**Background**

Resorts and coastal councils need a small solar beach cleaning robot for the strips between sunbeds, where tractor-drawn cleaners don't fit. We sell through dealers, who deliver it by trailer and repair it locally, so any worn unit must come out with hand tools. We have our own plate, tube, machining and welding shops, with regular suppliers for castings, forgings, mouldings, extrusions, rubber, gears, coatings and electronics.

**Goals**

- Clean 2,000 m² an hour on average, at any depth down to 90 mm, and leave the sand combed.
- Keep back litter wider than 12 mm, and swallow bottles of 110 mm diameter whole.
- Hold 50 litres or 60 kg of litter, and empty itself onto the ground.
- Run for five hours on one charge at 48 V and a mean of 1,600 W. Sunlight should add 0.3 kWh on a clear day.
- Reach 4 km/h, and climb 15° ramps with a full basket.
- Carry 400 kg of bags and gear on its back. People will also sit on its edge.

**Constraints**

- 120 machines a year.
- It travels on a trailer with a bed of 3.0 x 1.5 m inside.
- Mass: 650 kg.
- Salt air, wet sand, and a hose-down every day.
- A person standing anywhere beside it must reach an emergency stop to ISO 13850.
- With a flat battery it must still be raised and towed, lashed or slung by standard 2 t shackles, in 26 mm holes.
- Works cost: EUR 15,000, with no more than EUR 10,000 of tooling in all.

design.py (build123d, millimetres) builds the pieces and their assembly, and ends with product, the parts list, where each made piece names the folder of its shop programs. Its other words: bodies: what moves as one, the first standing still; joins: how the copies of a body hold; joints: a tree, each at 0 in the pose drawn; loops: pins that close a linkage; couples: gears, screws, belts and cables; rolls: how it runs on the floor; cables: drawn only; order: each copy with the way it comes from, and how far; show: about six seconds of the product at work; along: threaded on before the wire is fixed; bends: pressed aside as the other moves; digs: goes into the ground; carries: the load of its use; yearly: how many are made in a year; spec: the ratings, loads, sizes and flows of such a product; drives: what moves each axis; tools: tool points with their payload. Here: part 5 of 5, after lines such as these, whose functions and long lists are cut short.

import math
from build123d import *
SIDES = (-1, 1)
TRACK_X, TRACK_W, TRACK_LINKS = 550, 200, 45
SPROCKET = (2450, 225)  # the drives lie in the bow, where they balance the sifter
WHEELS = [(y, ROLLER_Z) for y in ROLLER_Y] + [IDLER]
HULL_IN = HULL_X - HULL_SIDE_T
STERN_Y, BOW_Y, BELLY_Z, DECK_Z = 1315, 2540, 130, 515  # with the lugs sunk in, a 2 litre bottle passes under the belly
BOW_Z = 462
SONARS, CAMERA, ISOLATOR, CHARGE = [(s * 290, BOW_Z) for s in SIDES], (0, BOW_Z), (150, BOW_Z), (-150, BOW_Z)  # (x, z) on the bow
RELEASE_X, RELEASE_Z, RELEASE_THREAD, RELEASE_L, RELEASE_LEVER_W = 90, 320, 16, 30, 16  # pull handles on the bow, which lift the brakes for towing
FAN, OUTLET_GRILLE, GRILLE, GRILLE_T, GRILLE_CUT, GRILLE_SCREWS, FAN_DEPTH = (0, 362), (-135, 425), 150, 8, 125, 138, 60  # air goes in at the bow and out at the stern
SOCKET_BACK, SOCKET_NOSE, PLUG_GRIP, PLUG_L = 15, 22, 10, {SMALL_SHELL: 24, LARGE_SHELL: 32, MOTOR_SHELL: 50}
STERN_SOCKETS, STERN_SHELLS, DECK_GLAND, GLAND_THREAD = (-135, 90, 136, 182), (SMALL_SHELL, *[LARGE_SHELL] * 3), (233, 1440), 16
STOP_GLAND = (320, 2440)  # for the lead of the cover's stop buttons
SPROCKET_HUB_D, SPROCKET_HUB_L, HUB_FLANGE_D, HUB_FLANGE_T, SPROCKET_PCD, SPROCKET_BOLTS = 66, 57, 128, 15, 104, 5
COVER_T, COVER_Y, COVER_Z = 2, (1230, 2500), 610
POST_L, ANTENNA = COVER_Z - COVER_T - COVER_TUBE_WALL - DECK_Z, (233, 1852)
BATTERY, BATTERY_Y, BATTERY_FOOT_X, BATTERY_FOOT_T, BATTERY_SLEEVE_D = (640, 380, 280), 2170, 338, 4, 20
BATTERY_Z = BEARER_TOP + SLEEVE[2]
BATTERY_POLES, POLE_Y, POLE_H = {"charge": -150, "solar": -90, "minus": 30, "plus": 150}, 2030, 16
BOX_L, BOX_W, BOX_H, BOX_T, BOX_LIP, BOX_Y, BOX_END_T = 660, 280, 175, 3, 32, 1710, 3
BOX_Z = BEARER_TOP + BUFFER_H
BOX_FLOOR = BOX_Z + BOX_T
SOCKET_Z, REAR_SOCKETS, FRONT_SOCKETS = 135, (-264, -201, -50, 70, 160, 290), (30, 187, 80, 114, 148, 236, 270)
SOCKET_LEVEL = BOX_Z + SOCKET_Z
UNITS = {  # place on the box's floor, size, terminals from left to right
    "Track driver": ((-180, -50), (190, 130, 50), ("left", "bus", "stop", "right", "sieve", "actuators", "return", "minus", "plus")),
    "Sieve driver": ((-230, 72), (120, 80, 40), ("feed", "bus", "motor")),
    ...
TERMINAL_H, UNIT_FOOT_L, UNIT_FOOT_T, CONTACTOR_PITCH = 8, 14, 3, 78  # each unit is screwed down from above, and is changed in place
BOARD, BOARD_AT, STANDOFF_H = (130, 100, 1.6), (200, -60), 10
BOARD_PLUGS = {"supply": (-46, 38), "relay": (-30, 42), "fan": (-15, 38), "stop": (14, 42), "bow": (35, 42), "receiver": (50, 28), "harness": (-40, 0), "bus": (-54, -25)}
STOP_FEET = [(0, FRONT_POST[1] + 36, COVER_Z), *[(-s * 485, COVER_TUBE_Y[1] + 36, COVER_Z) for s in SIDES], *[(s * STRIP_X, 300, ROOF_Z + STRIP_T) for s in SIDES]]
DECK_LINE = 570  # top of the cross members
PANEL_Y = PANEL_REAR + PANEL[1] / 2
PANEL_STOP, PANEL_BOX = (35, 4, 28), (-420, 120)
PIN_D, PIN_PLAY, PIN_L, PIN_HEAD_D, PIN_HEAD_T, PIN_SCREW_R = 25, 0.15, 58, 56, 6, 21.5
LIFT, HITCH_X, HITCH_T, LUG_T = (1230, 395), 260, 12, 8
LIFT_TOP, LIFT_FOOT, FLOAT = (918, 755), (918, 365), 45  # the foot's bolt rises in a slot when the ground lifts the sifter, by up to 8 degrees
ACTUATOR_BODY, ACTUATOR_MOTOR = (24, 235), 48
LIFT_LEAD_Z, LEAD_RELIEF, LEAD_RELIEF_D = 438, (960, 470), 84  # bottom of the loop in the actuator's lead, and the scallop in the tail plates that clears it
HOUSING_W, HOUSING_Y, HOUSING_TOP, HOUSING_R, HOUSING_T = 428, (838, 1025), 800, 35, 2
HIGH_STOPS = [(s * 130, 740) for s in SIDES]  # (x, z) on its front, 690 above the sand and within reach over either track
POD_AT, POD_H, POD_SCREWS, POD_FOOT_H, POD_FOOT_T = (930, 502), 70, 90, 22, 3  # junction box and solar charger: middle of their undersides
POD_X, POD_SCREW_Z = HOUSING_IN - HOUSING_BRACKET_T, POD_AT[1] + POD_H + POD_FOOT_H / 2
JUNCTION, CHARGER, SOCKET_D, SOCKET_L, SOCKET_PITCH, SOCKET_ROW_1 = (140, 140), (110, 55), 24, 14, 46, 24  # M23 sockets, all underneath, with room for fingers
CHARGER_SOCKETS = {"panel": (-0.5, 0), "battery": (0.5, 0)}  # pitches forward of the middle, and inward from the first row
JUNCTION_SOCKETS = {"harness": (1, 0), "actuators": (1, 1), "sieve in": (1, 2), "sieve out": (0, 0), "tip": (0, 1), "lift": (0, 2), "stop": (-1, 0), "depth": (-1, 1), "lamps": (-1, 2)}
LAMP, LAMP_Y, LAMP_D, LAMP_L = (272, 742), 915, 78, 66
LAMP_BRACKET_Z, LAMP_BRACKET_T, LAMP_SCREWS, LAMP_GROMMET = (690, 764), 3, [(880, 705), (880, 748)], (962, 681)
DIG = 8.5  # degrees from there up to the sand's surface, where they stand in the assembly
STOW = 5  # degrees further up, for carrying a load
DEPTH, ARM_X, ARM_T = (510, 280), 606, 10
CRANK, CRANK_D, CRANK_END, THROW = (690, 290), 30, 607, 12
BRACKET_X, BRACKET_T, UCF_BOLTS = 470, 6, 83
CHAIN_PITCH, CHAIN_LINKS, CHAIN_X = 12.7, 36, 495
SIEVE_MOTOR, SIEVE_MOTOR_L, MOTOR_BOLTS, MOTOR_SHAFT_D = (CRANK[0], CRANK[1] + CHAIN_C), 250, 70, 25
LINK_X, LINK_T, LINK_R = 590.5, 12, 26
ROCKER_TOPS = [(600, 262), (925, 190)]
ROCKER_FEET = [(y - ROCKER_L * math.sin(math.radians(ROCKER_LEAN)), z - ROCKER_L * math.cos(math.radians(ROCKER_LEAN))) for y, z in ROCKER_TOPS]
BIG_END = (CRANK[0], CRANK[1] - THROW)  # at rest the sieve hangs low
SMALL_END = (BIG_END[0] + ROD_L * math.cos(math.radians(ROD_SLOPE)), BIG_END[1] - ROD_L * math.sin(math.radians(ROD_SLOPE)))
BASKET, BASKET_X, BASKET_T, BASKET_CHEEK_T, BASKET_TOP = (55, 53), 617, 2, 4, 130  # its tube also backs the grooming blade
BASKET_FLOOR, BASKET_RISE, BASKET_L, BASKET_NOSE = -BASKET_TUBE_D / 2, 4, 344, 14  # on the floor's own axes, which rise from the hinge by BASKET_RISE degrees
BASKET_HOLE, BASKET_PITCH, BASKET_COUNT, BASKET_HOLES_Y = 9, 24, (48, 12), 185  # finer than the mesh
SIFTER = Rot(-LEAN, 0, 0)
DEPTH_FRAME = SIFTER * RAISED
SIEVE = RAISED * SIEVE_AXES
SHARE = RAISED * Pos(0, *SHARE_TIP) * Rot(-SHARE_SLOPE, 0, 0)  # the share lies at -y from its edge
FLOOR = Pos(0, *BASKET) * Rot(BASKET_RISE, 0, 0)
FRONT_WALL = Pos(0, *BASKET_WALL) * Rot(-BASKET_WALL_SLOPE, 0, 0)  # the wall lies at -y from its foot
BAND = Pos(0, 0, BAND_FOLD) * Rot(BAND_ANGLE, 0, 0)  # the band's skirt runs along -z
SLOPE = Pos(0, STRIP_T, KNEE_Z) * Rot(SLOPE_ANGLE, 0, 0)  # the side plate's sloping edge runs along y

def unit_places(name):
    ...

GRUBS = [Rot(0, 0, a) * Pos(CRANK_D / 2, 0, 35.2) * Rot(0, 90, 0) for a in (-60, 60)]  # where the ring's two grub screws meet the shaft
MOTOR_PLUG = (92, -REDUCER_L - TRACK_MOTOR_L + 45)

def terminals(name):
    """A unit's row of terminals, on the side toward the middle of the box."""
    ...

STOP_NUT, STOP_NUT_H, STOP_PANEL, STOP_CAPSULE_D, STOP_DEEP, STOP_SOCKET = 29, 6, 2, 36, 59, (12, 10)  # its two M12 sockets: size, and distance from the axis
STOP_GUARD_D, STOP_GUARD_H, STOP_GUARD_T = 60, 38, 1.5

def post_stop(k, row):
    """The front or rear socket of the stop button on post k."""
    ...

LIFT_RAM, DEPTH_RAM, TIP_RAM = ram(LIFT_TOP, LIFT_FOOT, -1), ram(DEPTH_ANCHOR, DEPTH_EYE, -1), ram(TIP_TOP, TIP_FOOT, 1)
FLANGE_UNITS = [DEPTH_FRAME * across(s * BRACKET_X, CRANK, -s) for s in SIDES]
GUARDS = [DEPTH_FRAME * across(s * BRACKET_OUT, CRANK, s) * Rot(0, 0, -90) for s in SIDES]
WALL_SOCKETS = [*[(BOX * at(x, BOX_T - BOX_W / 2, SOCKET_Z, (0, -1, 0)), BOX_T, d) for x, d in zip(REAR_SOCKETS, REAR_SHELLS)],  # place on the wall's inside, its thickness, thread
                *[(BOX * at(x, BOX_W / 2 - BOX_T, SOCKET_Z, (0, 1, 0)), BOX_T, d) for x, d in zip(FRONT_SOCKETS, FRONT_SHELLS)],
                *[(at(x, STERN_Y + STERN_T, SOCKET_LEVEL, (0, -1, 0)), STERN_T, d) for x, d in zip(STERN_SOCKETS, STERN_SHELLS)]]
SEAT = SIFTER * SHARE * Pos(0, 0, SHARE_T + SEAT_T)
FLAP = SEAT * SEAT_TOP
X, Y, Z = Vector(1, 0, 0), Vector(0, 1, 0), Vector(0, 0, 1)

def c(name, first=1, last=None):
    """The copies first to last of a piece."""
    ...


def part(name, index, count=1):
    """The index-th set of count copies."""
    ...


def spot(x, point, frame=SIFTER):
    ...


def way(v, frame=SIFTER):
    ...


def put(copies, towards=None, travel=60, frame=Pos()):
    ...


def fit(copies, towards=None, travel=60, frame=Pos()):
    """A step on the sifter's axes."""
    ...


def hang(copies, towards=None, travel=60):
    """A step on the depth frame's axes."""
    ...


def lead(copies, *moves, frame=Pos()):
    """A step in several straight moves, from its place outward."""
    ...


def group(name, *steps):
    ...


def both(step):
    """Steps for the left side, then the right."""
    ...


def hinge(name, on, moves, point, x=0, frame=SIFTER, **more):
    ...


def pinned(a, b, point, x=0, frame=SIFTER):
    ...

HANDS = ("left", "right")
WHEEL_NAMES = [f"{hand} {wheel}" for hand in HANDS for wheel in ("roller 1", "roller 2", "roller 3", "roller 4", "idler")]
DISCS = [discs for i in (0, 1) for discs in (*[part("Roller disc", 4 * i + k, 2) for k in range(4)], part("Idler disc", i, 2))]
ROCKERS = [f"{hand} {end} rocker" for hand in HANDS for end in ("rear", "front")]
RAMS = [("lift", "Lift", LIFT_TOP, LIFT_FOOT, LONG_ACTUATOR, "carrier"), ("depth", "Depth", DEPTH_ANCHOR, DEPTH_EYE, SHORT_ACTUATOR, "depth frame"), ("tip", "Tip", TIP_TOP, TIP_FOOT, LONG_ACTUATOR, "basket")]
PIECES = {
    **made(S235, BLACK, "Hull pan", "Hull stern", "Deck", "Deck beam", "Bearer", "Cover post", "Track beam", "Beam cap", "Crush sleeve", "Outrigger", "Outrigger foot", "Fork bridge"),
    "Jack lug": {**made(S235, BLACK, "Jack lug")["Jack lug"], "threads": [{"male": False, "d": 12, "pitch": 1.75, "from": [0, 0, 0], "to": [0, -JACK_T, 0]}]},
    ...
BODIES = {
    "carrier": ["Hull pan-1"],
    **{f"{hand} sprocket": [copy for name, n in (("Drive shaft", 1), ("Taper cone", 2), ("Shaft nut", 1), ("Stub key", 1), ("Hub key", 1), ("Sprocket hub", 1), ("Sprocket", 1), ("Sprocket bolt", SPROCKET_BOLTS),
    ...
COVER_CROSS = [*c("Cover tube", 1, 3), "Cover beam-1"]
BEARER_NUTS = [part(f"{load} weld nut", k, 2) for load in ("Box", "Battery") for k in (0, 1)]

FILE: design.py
# MIG fillet welds in jigs, unbroken round the hull; TIG on the aluminium box, spot welds on the rear wall, projection welds on the nuts, capacitor discharge on the studs
WELDS = [
    ("Hull pan-1", ["Hull stern-1", *c("Hull side", 1, 2), *c("Bearer", 1, 4)]), ("Hull stern-1", [*c("Hull side", 1, 2), *c("Tail plate", 1, 2), *c("Hitch lug", 1, 4)]),
    ("Deck-1", ["Hull pan-1", "Hull stern-1", *c("Hull side", 1, 2), *c("Cover post", 1, 4), *c("Deck beam", 1, 2)]), *[(stud, ["Deck-1"]) for stud in c("Hatch stud", 1, 16)],
    ("Box tray-1", c("Box end", 1, 2)), ("Cover-1", [*COVER_CROSS, *c("Cover rail", 1, 2), *c("Wing rib", 1, 10), *c("Stop post", 1, 3)]), *[(f"Cover rail-{i + 1}", COVER_CROSS + part("Wing rib", i, 5)) for i in (0, 1)],
    *[(f"Deck beam-{k + 1}", c("Hull rib", 2 * k + 1) + c("Hull rib", 2 * k + 4)) for k in (0, 1)],
    *[(f"Hull side-{i + 1}", part("Hull rib", i, 3) + part("Tow eye", i)) for i in (0, 1)],
    *[(f"Bearer-{k + 1}", nuts) for k, nuts in enumerate(BEARER_NUTS)],
    *[(f"Track beam-{i + 1}", part("Roller plate", i, 2) + part("Jack lug", i) + part("Beam cap", i) + part("Crush sleeve", i, 2)) for i in (0, 1)],
    *[(f"Outrigger-{k + 1}", part("Outrigger foot", k) + part("Roller plate", k // 2 * 2)) for k in range(4)], *[(f"Wheel hub-{k + 1}", discs) for k, discs in enumerate(DISCS)],
    ("Main beam-1", [copy for name in ("Frame plate", "Panel rail", "Hitch arm", "Tower plate", "Housing bracket") for copy in c(name, 1, 2)]),
    ("Cross member-1", [copy for name in ("Frame plate", "Panel rail", "Panel stop", "Tip lug") for copy in c(name, 1, 2)]),
    *[(f"Frame plate-{i + 1}", part("Shell spacer", i, 4)) for i in (0, 1)], *[(f"Hitch arm-{i + 1}", part("Pivot boss", i)) for i in (0, 1)],
    *[(f"Top strip-{i + 1}", part("Rear stop post", i)) for i in (0, 1)], ("Housing wrap-1", c("Housing side", 1, 2)), ("Rear band-1", ["Side plate left-1", "Side plate right-1", "Rear wall-1", *c("Blade stud", 1, 9)]), ("Rear wall-1", ["Side plate left-1", "Side plate right-1"]),
    *[(f"Side plate {hand}-1", part("Deflector", i)) for i, hand in enumerate(HANDS)], ("Shaft tube-1", c("Depth lever", 1, 2)), ("Share bed-1", ["Share rib-1"]),
    ("Pivot tube-1", c("Depth lever", 1, 2) + c("Pivot boss", 3, 4)), ("Tie tube-1", ["Shaker bracket left-1", "Shaker bracket right-1"] + c("Depth lever", 1, 2)),
    *[(f"Depth arm-{i + 1}", ["Tie tube-1", "Share bed-1", "Share rib-1", f"Pivot boss-{i + 3}"]) for i in (0, 1)], ("Sieve frame-1", c("Sieve rib", 1, 2)),
    *[(f"Sieve cheek-{k}", ["Sieve frame-1", *c("Sieve rib", 1, 2)]) for k in (1, 2)],
    ("Basket tube-1", c("Basket lever", 1, 2) + c("Pivot boss", 5, 6) + ["Basket lip-1", "Basket floor-1"]), ("Basket lip-1", c("Basket cheek", 1, 2)),
    ("Basket floor-1", c("Basket lever", 1, 2) + c("Basket cheek", 1, 2)), *[(f"Basket cheek-{i + 1}", c("Pivot boss", i + 5)) for i in (0, 1)],
]
PRESSES = [
    *[(f"Wheel hub-{k + 1}", part("Wheel bearing outer", k, 2)) for k in range(10)], *[(f"Wheel axle-{k + 1}", part("Wheel bearing inner", k, 2)) for k in range(10)],
    *[(f"Bearing housing-{i + 1}", part("Taper cup", i, 2) + part("Shaft seal", i)) for i in (0, 1)], *[(f"Drive shaft-{i + 1}", part("Taper cone", i, 2)) for i in (0, 1)],
    *[(f"Pivot boss-{k + 1}", part("Pivot bush", k)) for k in range(6)], *[(f"Rocker-{k + 1}", part("Top bush", k) + part("Foot bush", k)) for k in range(4)],
    *[(plate, part("Eye bush", k)) for k, plate in enumerate(c("Tower plate", 1, 2) * 2 + c("Depth lever", 1, 2) + c("Basket lever", 1, 2))],
    *[(f"Eccentric-{i + 1}", part("Rod bearing inner", i)) for i in (0, 1)],
    ("Box tray-1", c("Clinch nut", 1, 10) + c("Unit nut", 1, 18)), *[(f"Weight guard {hand}-1", part("Guard nut", i, 6)) for i, hand in enumerate(HANDS)],
    ("Chain guard-1", c("Hood nut", 1, 4)), ("Basket wall-1", c("Seal nut", 1, 6)),
    *[(f"Cover rail-{i + 1}", c("Rail plug", i + 1) + c("Rail plug", i + 3)) for i in (0, 1)], *[(f"Frame plate-{i + 1}", part("Vent plug", i, 2)) for i in (0, 1)],
    *[(f"Depth arm-{i + 1}", c("Vent plug", i + 5)) for i in (0, 1)],
]
BONDS = [
    ("Panel laminate-1", ["Panel frame-1", "Panel cells-1"]), *[(f"Lamp body-{k}", c("Lamp lens", k)) for k in (1, 2)],  # silicone and EVA, as panel and lamps are sold
    *[(f"Connecting rod-{k}", c("Rod bearing outer", k) + c("Wrist bearing outer", k)) for k in (1, 2)],  # retaining compound
    *[(f"Hull side-{i + 1}", part("Bearing housing", i) + part("Track reducer", i) + part("Outrigger foot", i, 2)) for i in (0, 1)],  # flange sealant, which only seals; bolts hold them
]
JOINS = [[a, b, how] for how, pairs in (("weld", WELDS), ("press", PRESSES), ("glue", BONDS)) for a, others in pairs for b in others]

JOINTS = [
    *[hinge(f"{hand} track", "carrier", f"{hand} sprocket", SPROCKET, s * TRACK_X, Pos()) for hand, s in zip(HANDS, SIDES)],
    *[hinge(name, "carrier", name, WHEELS[k % 5], SIDES[k // 5] * TRACK_X, Pos()) for k, name in enumerate(WHEEL_NAMES)],
    {**hinge("lift", "carrier", "sifter", LIFT, range=[0, 25]), "axis": [-1, 0, 0]},
    {**hinge("depth", "sifter", "depth frame", DEPTH, range=[-STOW, 11.5]), "axis": [-1, 0, 0]},
    {**hinge("tip", "sifter", "basket", BASKET, range=[0, 70], after={"lift": 25}), "axis": [-1, 0, 0]},  # the floor then hangs plumb
    hinge("crank", "depth frame", "crank", CRANK, 0, DEPTH_FRAME), hinge("shaker shaft", "depth frame", "shaker shaft", SIEVE_MOTOR, CHAIN_X, DEPTH_FRAME),
    *[hinge(f"{hand} big end", "crank", f"{hand} rod", BIG_END, s * (LINK_X + LINK_T / 2), DEPTH_FRAME) for hand, s in zip(HANDS, SIDES)],
    *[hinge(name, "depth frame", name, ROCKER_TOPS[k % 2], SIDES[k // 2] * (LINK_X + LINK_T / 2), DEPTH_FRAME) for k, name in enumerate(ROCKERS)],
    hinge("sieve", ROCKERS[0], "sieve", ROCKER_FEET[0], -LINK_X - LINK_T / 2, DEPTH_FRAME),
    *[hinge(f"{axis} swing", "sifter", f"{axis} actuator", a) for axis, _, a, *_ in RAMS],
    *[{"name": f"{axis} stroke", "type": "slide", "on": f"{axis} actuator", "moves": f"{axis} rod", "at": spot(0, b), "axis": way((0, b[0] - a[0], b[1] - a[1])),
       "range": [round(size[0] - math.dist(a, b)), round(size[0] + size[2] - math.dist(a, b))]} for axis, _, a, b, size, _ in RAMS],
]
LOOPS = [
    *[pinned(f"{axis} rod", body, b) for axis, _, _, b, _, body in RAMS],
    *[pinned(name, "sieve", ROCKER_FEET[k % 2], SIDES[k // 2] * (LINK_X + LINK_T / 2), DEPTH_FRAME) for k, name in enumerate(ROCKERS) if k],
    *[pinned(f"{hand} rod", "sieve", SMALL_END, s * (LINK_X + LINK_T / 2), DEPTH_FRAME) for hand, s in zip(HANDS, SIDES)],
]


def wheel_steps(k, out):
    bearing = lambda n: c("Wheel bearing inner", 2 * k + n) + c("Wheel bearing outer", 2 * k + n)
    return group(WHEEL_NAMES[k], put(part("Wheel hub", k)), put(DISCS[k][:1], -X, 30), put(DISCS[k][1:], X, 30), put(bearing(1), out, 30), put(part("Wheel axle", k), -out, 90), put(bearing(2), -out, 30),
                 put(c("Sand shield", 2 * k + 1), out, 20), put(c("Sand shield", 2 * k + 2), -out, 20))


def track_steps(i, out):
    hand, first = HANDS[i], 5 * i
    axle_bolts = lambda n: part("Axle bolt", i, 8)[n::2]
    rollers = range(first, first + 4)
    return [
        group(f"{hand} hub", put(part("Drive shaft", i)), put(c("Taper cone", 2 * i + 2) + c("Taper cup", 2 * i + 2), -out, 170), put(part("Bearing housing", i), -out, 190),
              put(c("Taper cone", 2 * i + 1) + c("Taper cup", 2 * i + 1), -out, 110), put(part("Shaft nut", i), -out, 90), put(part("Shaft seal", i), out, 90),
              put(part("Grease nipple", i), Z, 20), put(part("Stub key", i), Z, 20)),
        put([f"@{hand} hub"], out, 90),
        lead([copy for name in ("Track reducer", "Track reducer output", "Track motor", "Track brake") for copy in part(name, i)], out * -66, Z * 40, Y * -260, Z * 420),
        put(part("Drive bolt", i, 4), out), put(part("Labyrinth cup", i), out, 80), put(part("Hub key", i), Z, 20), put(part("Sprocket hub", i), out, 80), put(part("Sprocket", i), out), put(part("Sprocket bolt", i, SPROCKET_BOLTS), out),
        put(part("End washer", i), out), put(part("End bolt", i), out),
        *[wheel_steps(k, out) for k in range(first, first + 5)],
        group(f"{hand} beam", put(part("Track beam", i)), put(part("Crush sleeve", i, 2), out, 110), put(part("Jack lug", i), -Y), put(part("Beam cap", i), Y),
              put(c("Roller plate", 2 * i + 1), -out), put(c("Roller plate", 2 * i + 2), out), put(part("Outrigger", i, 2), -out), put(part("Outrigger foot", i, 2), -out),
              *[put([f"@{WHEEL_NAMES[k]}"], -Z, 120) for k in rollers], put(axle_bolts(0), out), put(axle_bolts(1), -out),
              put(part("Jack nut", i), -Y, 20), put(part("Jack screw", i), -Y, 100),
              put(c("Fork leg", 2 * i + 1), Z, 100), put(part("Fork bridge", i), out, 120), put([f"@{WHEEL_NAMES[first + 4]}"], out, 120), put(c("Idler bolt", 2 * i + 2), -out),
              put(c("Fork leg", 2 * i + 2), out), put(c("Idler bolt", 2 * i + 1), out), put(part("Fork bolt", i, 2), out, 160), put(part("Fork nut", i, 2), -out, 30)),
        put([f"@{hand} beam"], out, 150), lead(part("Beam bolt", 2 * i, 4), out * -100, Z * 100, Y * 200, Z * 320), lead(part("Beam bolt", 2 * i + 1, 4), out * -100, Z * 420),
        {"put": part("Track", i), "in_place": "wound"},  # an endless track, pulled over the wheels with the idler run back
    ]


def rubber_bush_copies(end, k):
    return part(f"{end} bush", k) + part(f"{end} sleeve", k)


def shaker_steps(i, out):
    hand = HANDS[i]
    bearing = lambda end: part(f"{end} bearing inner", i) + part(f"{end} bearing outer", i)
    return [
        group(f"{hand} eccentric", fit(part("Connecting rod", i)), fit(bearing("Wrist"), out, 20), fit(c("Wrist bush", 2 * i + 1), -out, 20), fit(c("Wrist bush", 2 * i + 2), out, 20), fit(bearing("Rod"), out, 20),
              fit(part("Eccentric", i), -out, 30), fit(part("Circlip", i), out, 10)),
        hang(part("End key", i), -Z, 15), *[fit([weight], out, 120) for weight in part("Counterweight", i, 2)], fit([f"@{hand} eccentric"], out, 70), hang(part("Set screw", i, 3), -Z, 40),
        group(f"{hand} guard", fit(c(f"Weight guard {hand}")), fit(c("Guard nut", 6 * i + 1, 6 * i + 4), out, 20), *[put(c("Guard nut", 6 * i + 5 + k), X * -s, 20, GUARDS[i]) for k, s in enumerate(SIDES)]),
        lead([f"@{hand} guard"], out * 1, Z * 300, frame=DEPTH_FRAME), fit(part("Guard screw", i, 4), -out, 20), hang(part("Guard floor", i), -Z, 300),
        *[put(c("Floor screw", 2 * i + 1 + k), X * s, 20, GUARDS[i]) for k, s in enumerate(SIDES)],
    ]


def rocker_steps(i, out):
    steps = []
    for k in (2 * i, 2 * i + 1):
        steps += [group(ROCKERS[k], fit(part("Rocker", k)), fit(rubber_bush_copies("Top", k), out, 20), fit(rubber_bush_copies("Foot", k), -out, 20)), fit([f"@{ROCKERS[k]}"], -out, 40)]
    return steps + [lead(part("Top washer", i, 2), out * -20, Z * 400, frame=DEPTH_FRAME), fit(part("Top screw", i, 2), -out, 45), fit(part("Top nut", i, 2), out, 20)]


def pivot_steps(k, out):
    return [fit(part("Pivot shim", k), -Y if 1 < k < 4 else Z, 130), fit(part("Pivot pin", k), out, PIN_L + 4), fit(part("Pin screw", k, 2), out, 20)]


def eye_steps(k, *onward):
    return [lead(part("Eye bolt", k), X * -90, *onward, frame=SIFTER), *[lead(part(name, k), X * 40, *onward, frame=SIFTER) for name in ("Eye washer", "Eye nut")]]


def eye_bush_steps(*eyes):
    return both(lambda i, out: [fit([f"Eye bush-{2 * k + i + 1}" for k in eyes], out, 20)])


def float_steps():
    beside = lambda copy, x: lead([copy], X * x, Y * 200, Z * 450, frame=SIFTER)
    return [lead(c("Thrust washer", 1, 2), Y * 200, Z * 450, frame=SIFTER), beside("Float bush-1", -40), beside("Float bush-2", 40), beside("Float washer-1", -40), beside("Float bolt-1", -100),
            *[beside(copy, 40) for copy in (*c("Float spring", 1, 2), "Float washer-2", "Float nut-1")]]


def stop_steps(k, out, *onward, frame=SIFTER, inward=60):
    return [put(part("Stop guard", k), out, 20, frame), put(part("Stop button", k) + part("Stop head", k), out, 60, frame),
            *[lead(part(name, k), out * -inward, *onward, frame=frame) for name in ("Stop nut", "Stop contacts")]]


def sockets(ending, *spans):
    """The wall sockets, nuts or plugs of these sizes and numbers."""
    return [copy for size, first, last in spans for copy in c(f"{size} {ending}", first, last)]


REAR, FRONT, STERN = [("Motor", 1, 2), ("Large", 1, 3), ("Small", 1, 1)], [("Large", 4, 5), ("Small", 2, 6)], [("Large", 6, 8), ("Small", 7, 7)]


def shell_steps(i, out):
    bolted = lambda a, b, outward, frame=Pos(): [fit(c(f"Strip {name}", 10 * i + a, 10 * i + b), outward * s, 20, frame) for name, s in (("screw", 1), ("nut", -1))]
    return [group(f"{HANDS[i]} strip", fit(part("Top strip", i)), fit(part("Rear stop post", i), Z)), fit([f"@{HANDS[i]} strip"], Z), *bolted(1, 3, Z), fit(c(f"Rear strip {HANDS[i]}"), (0, -1, 1)), *bolted(4, 7, Z, SLOPE), *bolted(8, 10, -Y)]


ORDER = [
    put(["Hull pan-1"]), put(["Hull stern-1"], -Y), *both(lambda i, out: [put(part("Hull side", i), out), put(part("Hull rib", i, 3), -out), put(part("Tow eye", i), out)]),
    *[step for k, nuts in enumerate(BEARER_NUTS) for step in (group(f"bearer {k + 1}", put(part("Bearer", k)), put(nuts, -Z, 40)), put([f"@bearer {k + 1}"], Z, 420))],
    put(c("Tail plate", 1, 2) + c("Hitch lug", 1, 4), -Y), put(c("Deck beam", 1, 2), Z), put(["Deck-1"], Z), put(c("Cover post", 1, 4) + c("Hatch stud", 1, 16), Z),
    *both(track_steps),
    put(c("Brake release", 1, 2), Y), lead(c("Release nut", 1, 2), Y * -40, Z * 60, Y * -260, Z * 200),
    put([*c("Sonar", 1, 2), "Camera-1", "Isolator-1", "Charge socket-1"], Y), lead(c("Bow nut", 1, 4), Y * -300, Z * 100), put(["Socket nut-1"], -Y),
    put(["Filter fan-1"], Y, 70), put(c("Filter screw", 1, 4), Y, 20), put(["Outlet filter-1"], -Y, 30), put(c("Filter screw", 5, 8), -Y, 20),
    lead(sockets("socket", *STERN), Y * 300, Z * 250), put(sockets("socket nut", *STERN), -Y, 30),
    put(c("Small gland", 1, 2), Z, 30), lead(["Small gland nut-1"], Z * -50, Y * 200, Z * 140), lead(["Small gland nut-2"], Z * -50, Y * -150, Z * 140),
    put(c("Box buffer", 1, 4), Z, 30),
    group("electronics", put(["Box tray-1"]), put(c("Box end", 1, 2), Z, 180), put(c("Clinch nut", 1, 10) + c("Unit nut", 1, 18), -Z, 10),
          put(c("Standoff", 1, 6), Z, 180), put(["Control board-1"], Z, 180), put(c("Board screw", 1, 6), Z, 20),
          put(sockets("socket", *REAR), Y, 30), put(sockets("socket nut", *REAR), -Y, 30),
          put(sockets("socket", *FRONT), -Y, 30), put(sockets("socket nut", *FRONT), Y, 30)),
    put(["@electronics"], Z, 420), put(c("Buffer screw", 1, 4), Z, 20), put([*[f"{name}-1" for name in UNITS], "Contactor-2"], Z, 420), put(c("Unit screw", 1, 18), Z, 20),
    lead(sockets("plug", *REAR), Y * -50, Z * 100, Y * 200, Z * 200), lead(sockets("plug", *FRONT), Y * 40, Z * 300),
    put(["Box gasket-1"], Z, 260), put(c("Box sleeve", 1, 10), Z, 20), put(["Box lid-1"], Z, 260), put(c("Lid screw", 1, 10), Z, 20),
    put(c("Battery pad", 1, 2), Z, 420), put(c("Battery sleeve", 1, 4), Z, 20), lead(["Battery-1"], Z * 5, Y * -60, Z * 420), put(c("Battery bolt", 1, 4), Z, 30),
    put(["Hatch gasket-1"], Z, 160), put(c("Hatch sleeve", 1, 16), Z, 20), put(["Hatch-1"], Z, 160), put(c("Hatch nut", 1, 16), Z, 20),

    group("sieve", fit(["Sieve frame-1"]), fit(c("Sieve rib", 1, 2), -Z, 60, SIEVE), *both(lambda i, out: [fit(part("Sieve cheek", i), out)]), fit(c("Mesh", 1, 2), Z, 250, SIEVE),
          fit([*c("Riser", 1, 3), "Tail strip-1", "Nose strip-1"], Z, 250, SIEVE), fit(c("Sieve bolt", 1, 13) + c("Apron bolt", 1, 4), Z, 30, SIEVE), fit(c("Sieve nut", 1, 13), -Z, 30, SIEVE),
          fit(["Apron-1"], -Z, 60, SIEVE), fit(c("Apron nut", 1, 4), -Z, 30, SIEVE)),
    group("depth frame", fit(["Pivot tube-1"]), *both(lambda i, out: [fit(part("Depth lever", i), out, 620), fit(c("Pivot boss", i + 3), out)]), fit(["Shaft tube-1"], X, 480),
          fit(["Tie tube-1"], X, 1240), *both(lambda i, out: [fit(c(f"Shaker bracket {HANDS[i]}"), out, 160)]), fit(["Depth arm-1"], -X), fit(["Share bed-1"], X),
          fit(["Share rib-1"], X), fit(["Depth arm-2"], X), *eye_bush_steps(2),
          *both(lambda i, out: [fit(c("Pivot bush", i + 3), out, 30), fit(c("Vent plug", i + 5), out, 10), hang(part("Crank bearing housing", i) + part("Crank bearing ring", i), -Z, 130),
                                fit(part("Bearing bolt", i, 4), out, 40), fit(part("Bearing nut", i, 4), -out, 30)]),
          fit(["Crankshaft-1"], X, 1240), *[put(part("Grub screw", k), Z, 20, FLANGE_UNITS[k // 2] * GRUBS[k % 2]) for k in range(4)],
          fit(["Sieve motor-1", "Sieve motor shaft-1"], -X, 70), fit(c("Motor bolt", 1, 4), X, 30), hang(["Chain key-1"], -Z, 15), fit(["Crank chain wheel-1"], X, 140), hang(["Set screw-7"], -Z, 30),
          lead(["Motor chain wheel-1"], X * 45, Z * 150), hang(["Set screw-8"], Z, 30), {"put": ["Chain-1"], "in_place": "wound"},  # laid round both wheels and closed by its link
          *both(rocker_steps), *both(shaker_steps), lead(["@sieve"], Y * -15, Z * -330, frame=DEPTH_FRAME),
          *both(lambda i, out: [fit(part("Foot washer", i, 3), out, 20), fit(part("Foot screw", i, 3), out, 45), lead(part("Foot nut", i, 3), out * -300, Y * 600, frame=DEPTH_FRAME)]),
          fit(["Share-1"], Y, 200, SHARE), fit(c("Share screw", 1, 5), Z, 40, SHARE), fit(c("Share nut", 1, 5), -Z, 30, SHARE),
          group("flap", fit(["Flap seat-1"]), put(["Share flap-1"], Z, 20, FLAP), put(["Flap strip-1"], Z, 20, FLAP), put(c("Flap screw", 1, 6), Z, 30, FLAP), put(c("Flap nut", 1, 6), -Z, 15, FLAP)),
          lead(["@flap"], Z * 20, Y * 250, frame=SEAT), fit(c("Seat screw", 1, 6), Z, 30, SHARE), fit(c("Seat nut", 1, 6), -Z, 15, SHARE)),
    group("basket", fit(["Basket tube-1"]), fit(c("Basket lever", 1, 2), Y), *both(lambda i, out: [fit(c("Pivot boss", i + 5), out)]), fit(["Basket floor-1"], -Z), fit(["Basket lip-1"], Z),
          *both(lambda i, out: [fit(part("Basket cheek", i), out), fit(c("Pivot bush", i + 5), out, 30)]), *eye_bush_steps(3)),
    group("shell", fit(["Rear band-1"]), fit(c("Blade stud", 1, 9), Y, 30, BAND), fit(["Rear wall-1"], Y), fit(["Side plate left-1", "Side plate right-1"], Y),
          *both(lambda i, out: [fit(part("Deflector", i), -out)]), *both(shell_steps),
          lead(["Grooming blade-1"], Y * 18, Z * -90, frame=SIFTER * BAND), fit(c("Blade washer", 1, 9), Y, 30, BAND), fit(c("Blade nut", 1, 9), Y, 30, BAND)),
    group("housing", fit(["Housing wrap-1"]), *both(lambda i, out: [fit(part("Housing side", i), out)]),
          *both(lambda i, out: [fit(part("Grommet", i), out, 10), fit(c(f"Lamp bracket {HANDS[i]}"), out), fit(part("Bracket screw", i, 2), out, 20), fit(part("Bracket nut", i, 2), -out, 20)]),
          fit(c("Lamp body", 1, 2) + c("Lamp lens", 1, 2), Y, 30), fit(c("Lamp bolt", 1, 2), -Y, 25), *stop_steps(5, Y), *stop_steps(6, Y)),
    group("sifter", fit(["Main beam-1"]), fit(c("Tower plate", 1, 2) + c("Housing bracket", 1, 2), Y, 100), *both(lambda i, out: [fit(part("Hitch arm", i), out, 400)]),
          fit(c("Panel rail", 1, 2), Z), fit(["Cross member-1"], -Y),
          fit(c("Tip lug", 1, 2), (0, -1, -1)), fit(c("Panel stop", 1, 2), -Y),
          *both(lambda i, out: [fit(part("Frame plate", i), out), fit(part("Shell spacer", i, 4), out), fit(part("Pivot boss", i), out)]),
          *both(lambda i, out: [fit(part("Pivot bush", i), out, 30), fit(part("Vent plug", i, 2), out, 10)]), *eye_bush_steps(0, 1),
          fit(["Solar charger-1"], X), fit(c("Pod screw", 1, 2), X, 20), lead(["Junction box-1"], X * -10, Y * 220, frame=SIFTER), fit(c("Pod screw", 3, 4), -X, 20),
          fit(["Lift actuator-1", "Lift rod-1"], Y, 150), *eye_steps(0), fit(["Depth actuator-1", "Depth rod-1"], -Z, 150), *eye_steps(1),
          fit(["@depth frame"], -Z, 450), *both(lambda i, out: pivot_steps(2 + i, out)), *eye_steps(2),
          group("wall", fit(["Basket wall-1"]), fit(c("Seal nut", 1, 6), Z, 20, FRONT_WALL)), fit(["@wall"], -Y, 450), *both(lambda i, out: [fit(part("Wall screw", i, 2), -out, 20)]),
          fit(["Apron seal-1"], -Z, 60, FRONT_WALL), fit(["Apron strip-1"], -Z, 60, FRONT_WALL), fit(c("Seal screw", 1, 6), -Z, 30, FRONT_WALL),
          fit(["@basket"], -Z, 200), *both(lambda i, out: pivot_steps(4 + i, out)),
          fit(["Tip actuator-1", "Tip rod-1"], (0, -2, 1), 220), fit(c("Tip spacer", 1, 2), (0, -1, 1)), fit(["Cross bolt-1"], -X, 110), fit(["Cross nut-1"], X, 40), *eye_steps(3, Z * 60, Y * -300),
          fit(["@shell"], -Y, 1100), *both(lambda i, out: [fit(part("Shell screw", i, 4), out, 30), fit(part("Skirt", i), -Z, 100), fit(part("Skirt clamp", i), -Z, 100), fit(part("Skirt screw", i, 2), out, 25),
                                                                    fit(part("Skirt nut", i, 2), -out, 10)]),
          *both(lambda i, out: stop_steps(3 + i, Z, out * 150, inward=30)),
          fit(["Panel frame-1", "Panel laminate-1", "Panel cells-1"], Z), lead(c("Panel bolt", 1, 4), Z * -60, Y * -800, frame=SIFTER)),
    fit(["@sifter"], -Y, 450), *both(lambda i, out: pivot_steps(i, out)), *float_steps(), put(sockets("plug", *STERN), -Y, 30),
    group("hood", fit(["Chain guard-1"]), fit(c("Hood nut", 1, 4), X, 20)), lead(["@hood"], X * 50, Y * -900, frame=SIFTER),
    lead(c("Hood screw", 1, 2), X * -20, Y * -900, frame=SIFTER), lead(c("Hood screw", 3, 4), X * -20, Y * 400, Z * 400, frame=SIFTER),
    fit(["@housing"], Z, 320), *both(lambda i, out: [fit(part("Housing screw", i, 2), out, 20)]),
    group("cover", put(["Cover-1"]), put(COVER_CROSS, -Z), put(c("Cover rail", 1, 2), -Z), put(c("Wing rib", 1, 10), -Z), put(c("Rail plug", 1, 2), -Y, 20), put(c("Rail plug", 3, 4), Y, 20),
          put(c("Stop post", 1, 3), Z), *[step for k in range(3) for step in stop_steps(k, Z, X * 150, frame=Pos(), inward=30)],
          put(["Antenna-1"], Z, 20), put(["Antenna nut-1"], -Z, 20)), put(["@cover"], Z), put(c("Cover screw", 1, 4), Z, 30),
]


def run(body, frame, *corners):
    return body, [(frame * Pos(*p)).position for p in corners]


def cable(d, *runs, finish="black rubber"):
    """Straight runs with bends of 3.5 d; from one body's run to the next it hangs free."""
    through = []
    for body, points in runs:
        ways = [(b - a).normalized() for a, b in zip(points, points[1:])]
        marks = [(points[0], ways[0])]
        for p, a, b in zip(points[1:], ways, ways[1:]):
            cut = 3.5 * d * math.tan(math.radians(a.get_angle(b)) / 2)
            marks += [(p - a * cut, a), (p + b * cut, b)]
        marks.append((points[-1], ways[-1]))
        through += [[body, [round(u, 2) for u in p], [round(u, 4) for u in v]] for k, (p, v) in enumerate(marks) if not k or (p - marks[k - 1][0]).length > 1]
    return {"d": d, "finish": finish, "through": through}


def stud(name, terminal, copy=0):
    (x, y), (u, v, h) = unit_places(name)[copy], terminals(name)[terminal]
    return x + u, BOX_Y + y + v, BOX_FLOOR + h + TERMINAL_H


def plug(name, dx=0):
    return BOARD_AT[0] + BOARD_PLUGS[name][0] + dx, BOX_Y + BOARD_AT[1] + BOARD_PLUGS[name][1], BOX_FLOOR + STANDOFF_H + BOARD[2]


def pole(name):
    return BATTERY_POLES[name], POLE_Y, BATTERY_Z + BATTERY[2] + POLE_H


def socket(name):
    s, (i, j) = (1, JUNCTION_SOCKETS[name]) if name in JUNCTION_SOCKETS else (-1, CHARGER_SOCKETS[name])
    return s * (POD_X - SOCKET_ROW_1 - j * SOCKET_PITCH), POD_AT[0] + i * SOCKET_PITCH, POD_AT[1] - SOCKET_L


def above(p, z):
    return p[0], p[1], z


def rising(p, z):
    return p, above(p, z)


def falling(p, z):
    return above(p, z), p


def in_hull(*corners):
    return run("carrier", Pos(), *corners)


def on_sifter(*corners):
    return run("sifter", SIFTER, *corners)


def hop(d, a, b, height, finish="black rubber"):
    return cable(d, in_hull(*rising(a, BOX_Z + height), *falling(b, BOX_Z + height)), finish=finish)


def behind(k, further=0):
    """On the lead behind wall socket k."""
    return tuple((WALL_SOCKETS[k][0] * Pos(0, 0, -SOCKET_BACK - further)).position)


def plugged(k, further=0, lower=0):
    """On the lead of the plug in wall socket k."""
    place, _, shell = WALL_SOCKETS[k]
    return tuple((place * Pos(-lower, 0, SOCKET_NOSE + PLUG_L[shell] + further)).position)


def in_box(d, terminal, k, *corners, finish="black rubber"):
    return cable(d, in_hull(*rising(terminal, SOCKET_LEVEL), *corners, behind(k)), finish=finish)


def over_hitch(d, k, name):
    """From a stern socket past the lift's axis, and in a slack loop to the sifter."""
    return cable(d, in_hull(plugged(k), plugged(k, 20), plugged(k, 55, 20)), on_sifter(*falling(socket(name), 450)))


def to_sifter(d, start, k, name, *corners):
    """Three leads: to rear socket k, from there to the stern, and on to the junction box."""
    stern = FIRST_STERN + k - 1
    return [in_box(d, start, k, *corners), cable(d, in_hull(plugged(k), plugged(k, 25), behind(stern, 30), behind(stern))), over_hitch(d, stern, name)]


def from_bow(start, k, end, *corners):
    """A thin lead along the right side, clear of the battery's way out, to one of the box's small front sockets."""
    front, z, wall = BOW_Y - 125, 446 - 6 * k, FIRST_FRONT + 2 + k
    aside, down = [(start[0], front, z)] if start[0] < SIDE_LANE - 40 else [], plugged(wall, 20)
    return [cable(5, in_hull(start, *(corners or [(start[0], start[1] - 22, start[2]), *aside]), (SIDE_LANE, front, z), (SIDE_LANE, down[1], z), above(down, z), down, plugged(wall))), in_box(5, end, wall, behind(wall, 95))]


def to_motor(k):
    """Out at the box's rear, and forward along the hull's side."""
    s, turn = SIDES[k], plugged(k, 75)
    return [in_box(20, stud("Track driver", HANDS[k]), k), cable(20, in_hull(plugged(k), turn, (s * SIDE_LANE, turn[1], MOTOR_LANE_Z), (s * SIDE_LANE, SPROCKET[0], MOTOR_LANE_Z),
                                                                             *falling((s * (HULL_IN + MOTOR_PLUG[1]), SPROCKET[0], SPROCKET[1] + MOTOR_PLUG[0]), MOTOR_LANE_Z)))]


def lift_lead():
    """It hangs in a half round, which stays wide as the actuator swings away from the junction box."""
    end = socket("lift")
    a, b = Vector(0, LIFT_TOP[0] + OUTLET[1], LIFT_LEAD_Z), Vector(above(end, LIFT_LEAD_Z))
    bottom = [(a + b) / 2 + (b - a).normalized() * s for s in SIDES]
    return cable(8, run("lift actuator", LIFT_RAM, *rising(OUTLET, LIFT_TOP[1] - end[2])), on_sifter(*bottom), on_sifter(*falling(end, end[2] - 2)))


def high_stop(k, row):
    """The upper or lower socket of a stop button on the housing."""
    x, z = HIGH_STOPS[k]
    return x, HOUSING_Y[1] + STOP_GUARD_T - STOP_DEEP, z + row * STOP_SOCKET[1]


def at_y(p, y):
    return p[0], y, p[2]


def to_lamp(s, *way):
    x, y, z = socket("lamps")
    start, rise = (x, y - 4 * s, z), (48, y - 4 * s)
    return cable(6, on_sifter(*rising(start, 464), above(rise, 464), above(rise, LAMP_GROMMET[1] + 10 * s), *way, (s * 150, *LAMP_GROMMET), (s * LAMP[0], *LAMP_GROMMET),
                              (s * LAMP[0], LAMP_GROMMET[0], LAMP[1] - LAMP_D / 2)))


FRONT_GAP, SIDE_LANE, MOTOR_LANE_Z, OVER_BATTERY, STOP_LANE_Y, RED = 1940, 367, 408, 497, 850, "red rubber"
FIRST_FRONT, FIRST_STERN = len(REAR_SOCKETS), len(REAR_SOCKETS) + len(FRONT_SOCKETS)
MINUS, PLUS, AERIAL = FIRST_FRONT, FIRST_FRONT + 1, FIRST_FRONT - 1
OUTLET = (0, ACTUATOR_MOTOR + 10, ACTUATOR_BODY[1] + 10)
ISOLATOR_Y, PANEL_OUTLET = BOW_Y - 50, (PANEL_BOX[0], PANEL_Y + PANEL_BOX[1], DECK_LINE + 6)
UNDER_COVER, STOP_TURN_Z = 560, 626  # heights of the stop buttons' leads: below the cover's frame, and into the rear posts

# Rails
#   48 V, 130 A and 330 A for seconds: battery > isolator > slow 150 A fuse > two contactors in series > track driver; 25 mm2, and copper straps 20 x 3 from the fuse to the second contactor. Each track motor takes 47 A, peak 118, on 3 x 10 mm2.
#   48 V, 18 A and 45 A peak: the track driver's 30 A outlet > sieve driver; 2 x 4 mm2. 48 V, 8 A: its 15 A outlet > actuator driver; 2 x 2.5 mm2.
#   48 V, 3 A: 7.5 A branch fuse > converter; 1.5 mm2. 48 V, 50 A: charge socket > battery. 18 V, 6 A: panel > solar charger > battery (2 A).
#   24 V, 2.3 A: converter > control board and its 5 A fuse > lamps (0.9 A), fan (0.9 A), sensors (0.3 A), stop loops; 2 x 1 mm2.
#   24 V, 3 A: converter > safety relay > the two contactors' coils (0.2 A each), the track driver's safe torque off, and both brakes (1.2 A each); 1 mm2.
#   5 V, 0.5 A: the board's regulator > controller, receiver, the actuators' potentiometers.
# Loads
#   Track motors, with their brakes and Hall encoders: track driver, one hybrid cable each. The brakes draw only from the safety relay, never from the driver's DC link.
#   Sieve motor: sieve driver, hybrid cable through the junction box. All three drivers take their orders from the board by CAN.
#   Lift, depth and tip actuators (7.5 A each), with their end switches: actuator driver, a cable of 6 x 2.5 mm2, junction box. Their potentiometers: harness.
#   Lamps: a relay on the board, harness. Sonars and camera: the board's bow plug. Fan: its own plug. Antenna: receiver, which reports to the board.
#   Stop buttons, three on the cover's posts, two on the sifter's and two high on the housing: each has a contact in both of the safety relay's loops, which the board passes on and watches.
#   Either loop drops the relay, with no software: both contactors open, the track driver's gates are cut off, and the brakes close.
#   Each coil's cable brings a mirror contact back; if one contactor has welded, the other still breaks, and the relay doesn't start again.
#   Every lead that passes a wall of the box or the stern ends there in a socket and a plug, so the box comes out whole.
# Heat: the drivers' bases are bolted to the aluminium box, and the fan's air passes over it; 820 W of losses at full load warm that air by 17 K.
CABLES = [
    cable(10, in_hull(*rising(pole("plus"), OVER_BATTERY), (ISOLATOR[0] - 5.5, 2240, OVER_BATTERY), (ISOLATOR[0] - 5.5, 2320, BOW_Z), (ISOLATOR[0] - 5.5, ISOLATOR_Y, BOW_Z)), finish=RED),
    cable(10, in_hull((ISOLATOR[0] + 5.5, ISOLATOR_Y, BOW_Z), (ISOLATOR[0] + 5.5, 2400, BOW_Z), (SIDE_LANE, 2400, BOW_Z), (SIDE_LANE, FRONT_GAP, BOW_Z),
                      (FRONT_SOCKETS[1], FRONT_GAP, BOW_Z), at_y(plugged(PLUS), FRONT_GAP), plugged(PLUS)), finish=RED), in_box(10, stud("Main fuse", "in"), PLUS, finish=RED),
    cable(10, in_hull(*rising(pole("minus"), OVER_BATTERY), (FRONT_SOCKETS[0], FRONT_GAP, OVER_BATTERY), at_y(plugged(MINUS), FRONT_GAP), plugged(MINUS))),
    cable(10, in_hull(behind(MINUS), behind(MINUS, 22), (-10, BOX_Y + 40, SOCKET_LEVEL + 22), *falling(stud("Track driver", "minus"), SOCKET_LEVEL + 22))),
    cable(12, in_hull(*rising(pole("charge"), OVER_BATTERY + 4), (CHARGE[0], 2240, OVER_BATTERY + 4), (CHARGE[0], 2320, BOW_Z), (CHARGE[0], BOW_Y - 36, BOW_Z))),
    hop(3, stud("Main fuse", "out"), stud("Contactor", "in", 1), 86, "copper"), hop(3, stud("Contactor", "out", 1), stud("Contactor", "in"), 86, "copper"),
    hop(10, stud("Contactor", "out"), stud("Track driver", "plus"), 112, RED),
    hop(4, stud("Main fuse", "branch"), stud("Converter", "plus"), 122, RED), hop(4, stud("Track driver", "return"), stud("Converter", "minus"), 80),
    hop(11, stud("Track driver", "sieve"), stud("Sieve driver", "feed"), 100), hop(9, stud("Track driver", "actuators"), stud("Actuator driver", "feed"), 100),
    hop(7, stud("Converter", "out"), plug("supply"), 82), hop(5, stud("Converter", "relay"), stud("Safety relay", "feed"), 74), hop(4, stud("Safety relay", "loops"), plug("relay"), 72),
    *[hop(5, stud("Safety relay", f"coil {k + 1}"), stud("Contactor", "coil", k), 96) for k in (0, 1)], hop(6, stud("Safety relay", "stop"), stud("Track driver", "stop"), 88),
    hop(4, stud("Receiver", "signal"), plug("receiver"), 55),
    hop(4, stud("Track driver", "bus"), stud("Sieve driver", "bus"), 80), hop(4, stud("Actuator driver", "bus"), plug("bus"), 70), hop(4, stud("Track driver", "bus"), stud("Actuator driver", "bus"), 116),
    *from_bow((FAN[0] + 50, BOW_Y - FAN_DEPTH, FAN[1] + 50), 0, plug("fan")), *from_bow(post_stop(0, 1), 1, plug("stop"), above(post_stop(0, 1), UNDER_COVER), (*STOP_GLAND, UNDER_COVER), (*STOP_GLAND, 440)),
    cable(5, in_hull(*rising(post_stop(0, -1), UNDER_COVER), (STOP_FEET[1][0], post_stop(0, -1)[1], UNDER_COVER), *falling(post_stop(1, 1), UNDER_COVER))),
    cable(5, in_hull(*rising(post_stop(1, -1), UNDER_COVER - 15), *falling(post_stop(2, -1), UNDER_COVER - 15))),
    *[one for k, (x, deep) in enumerate(((SONARS[1][0], 40), (CAMERA[0], 30), (SONARS[0][0], 40))) for one in from_bow((x, BOW_Y - deep, BOW_Z), 2 + k, plug("bow", 5.2 * (k - 1)))],
    cable(5, in_hull((*ANTENNA, COVER_Z - 14), (*ANTENNA, 560), (*DECK_GLAND, 560), (*DECK_GLAND, 440), above(plugged(AERIAL, 25), 440), plugged(AERIAL, 25), plugged(AERIAL))),
    cable(5, in_hull(behind(AERIAL), behind(AERIAL, 30), above(behind(AERIAL, 90), SOCKET_LEVEL - 50), *falling(stud("Receiver", "antenna"), SOCKET_LEVEL - 50))),
    *to_motor(0), *to_motor(1), *[cable(5, in_hull((s * RELEASE_X, BOW_Y - RELEASE_L, RELEASE_Z), (s * RELEASE_X, SPROCKET[0] + RELEASE_LEVER_W / 2, RELEASE_Z))) for s in SIDES],
    *to_sifter(13, stud("Sieve driver", "motor"), 2, "sieve in", behind(2, 45)), *to_sifter(14, stud("Actuator driver", "out"), 3, "actuators"), *to_sifter(12, plug("harness"), 4, "harness"),
    cable(7, in_hull(*rising(pole("solar"), OVER_BATTERY), (STERN_SOCKETS[0], 1600, 440), above(behind(FIRST_STERN, 50), 440), behind(FIRST_STERN, 50), behind(FIRST_STERN))), over_hitch(7, FIRST_STERN, "battery"),
    cable(7, on_sifter(*rising(PANEL_OUTLET, 545), (socket("panel")[0], 640, 545), (socket("panel")[0], 720, 455), *falling(socket("panel"), 455))),
    cable(13, on_sifter(*rising(socket("sieve out"), 420), (170, 830, 420)), run("depth frame", DEPTH_FRAME, (150, SIEVE_MOTOR[0] + 50, SIEVE_MOTOR[1]), (150, *SIEVE_MOTOR), (BRACKET_X - SIEVE_MOTOR_L, *SIEVE_MOTOR))),
    lift_lead(),
    cable(8, run("depth actuator", DEPTH_RAM, OUTLET, (0, OUTLET[1], OUTLET[2] + 30), (-70, OUTLET[1], OUTLET[2] + 30), (-80, 40, OUTLET[2] - 20)), on_sifter((110, 740, 455), *falling(socket("depth"), 455))),
    cable(8, run("tip actuator", TIP_RAM, OUTLET, (0, OUTLET[1], OUTLET[2] + 32), (62, 30, OUTLET[2] + 32), (62, 0, 140)),
          on_sifter((66, 305, 478), (66, 335, 515), (155, 660, 515), (155, 730, 470), (155, 830, 442), *falling(socket("tip"), 442))),
    to_lamp(1), to_lamp(-1, (48, 1017, 671), (-60, 1017, 671)),
    cable(6, on_sifter(*rising(socket("stop"), 465), (HIGH_STOPS[1][0], STOP_LANE_Y, 465), at_y(high_stop(1, -1), STOP_LANE_Y), high_stop(1, -1))),
    cable(6, on_sifter(high_stop(1, 1), at_y(high_stop(1, 1), 945), at_y(high_stop(0, 1), 945), high_stop(0, 1))),
    cable(6, on_sifter(high_stop(0, -1), at_y(high_stop(0, -1), STOP_LANE_Y), *[(HIGH_STOPS[0][0], y, z) for y, z in ((STOP_LANE_Y, 465), (735, 465), (690, 527))], (-540, 600, 515), (-540, 270, 515), (-540, 270, STOP_TURN_Z), *falling(post_stop(3, -1), STOP_TURN_Z))),
    cable(6, on_sifter(*rising(post_stop(3, 1), STOP_TURN_Z), (-500, 276, STOP_TURN_Z), (-450, 276, 585), (450, 276, 585), (500, 276, STOP_TURN_Z), *falling(post_stop(4, -1), STOP_TURN_Z))),
]


def act(seconds, lift=0, depth=0, tip=0, **more):
    return {"move": {"lift": lift, "depth": depth, "tip": tip, **more}, "seconds": seconds}

product = {
    "name": "Tracked solar beach cleaning robot",
    "yearly": 120,
    "pieces": PIECES, "bodies": BODIES, "joins": JOINS, "joints": JOINTS, "loops": LOOPS,
    "couples": [
        *[{"follows": name, "drive": f"{HANDS[k // 5]} track", "between": [DISCS[k][0], f"Sprocket-{k // 5 + 1}"], "belt": f"Track-{k // 5 + 1}"} for k, name in enumerate(WHEEL_NAMES)],
        {"follows": "shaker shaft", "drive": "crank", "between": ["Motor chain wheel-1", "Crank chain wheel-1"], "belt": "Chain-1"}],
    "drives": [
        # 2 kW at 3000 rpm is 6.4 N m; x 30 x 0.92 is 176 N m; 96 rpm on the 252 mm pitch circle is 4.6 km/h
        *[{"joint": f"{hand} track", "by": part("Track reducer", i) + part("Track reducer output", i), "rated": 175, "peak": 440, "speed": 576, "brake": True} for i, hand in enumerate(HANDS)],
        {"joint": "lift", "by": ["Lift actuator-1", "Lift rod-1"], "rated": 2800, "peak": 3100, "speed": 0.92, "brake": True},
        {"joint": "depth", "by": ["Depth actuator-1", "Depth rod-1"], "rated": 1850, "peak": 1900, "speed": 1.5, "brake": True},
        {"joint": "tip", "by": ["Tip actuator-1", "Tip rod-1"], "rated": 1050, "peak": 1500, "speed": 3.3, "brake": True},
        # 750 W at 3000 rpm is 2.4 N m; x 5 x 0.95 x 19 / 16 is 13 N m at 505 rpm, which shakes the sieve with 3.4 g
        {"joint": "crank", "by": ["Sieve motor-1", "Sieve motor shaft-1"], "rated": 13, "peak": 33, "speed": 3030}],
    "rolls": {"along": [0, 1, 0], "wheels": [[f"{hand} track", f"Sprocket-{i + 1}"] for i, hand in enumerate(HANDS)]},  # it rolls on the tracks that these drive
    "tools": [{"on": "Basket floor-1", "at": spot(0, (BASKET_HOLES_Y, BASKET_FLOOR), SIFTER * FLOOR), "payload_kg": 60}],  # a heaped basket of beach litter
    "carries": [{"on": ["Cover-1"], "newtons": 3924}],  # the rated 400 kg, spread over the cover
    "bends": [["Share flap-1", under] for under in (*c("Mesh", 1, 2), "Sieve frame-1")] + [["Apron seal-1", "Apron-1"]],
    "digs": ["Share-1", "Share bed-1", "Share rib-1", "Sieve frame-1", "Sieve rib-2", *c("Sieve cheek", 1, 2), *c("Depth arm", 1, 2)],  # only the share cuts; the rest runs in its furrow
    "cables": CABLES,
    "order": ORDER,
    "show": [act(0.6, depth=DIG), {**act(2.4, depth=DIG, roll=600, crank=1800), "steady": True}, act(0.7, lift=12, depth=-STOW), act(1.4, lift=25, tip=70), act(0.7, lift=25), act(0.8)],
    "spec": {"size": [2600, 1300, None], "grams": 650000, "volts": 48, "watts": 1600, "run_hours": 5},
}
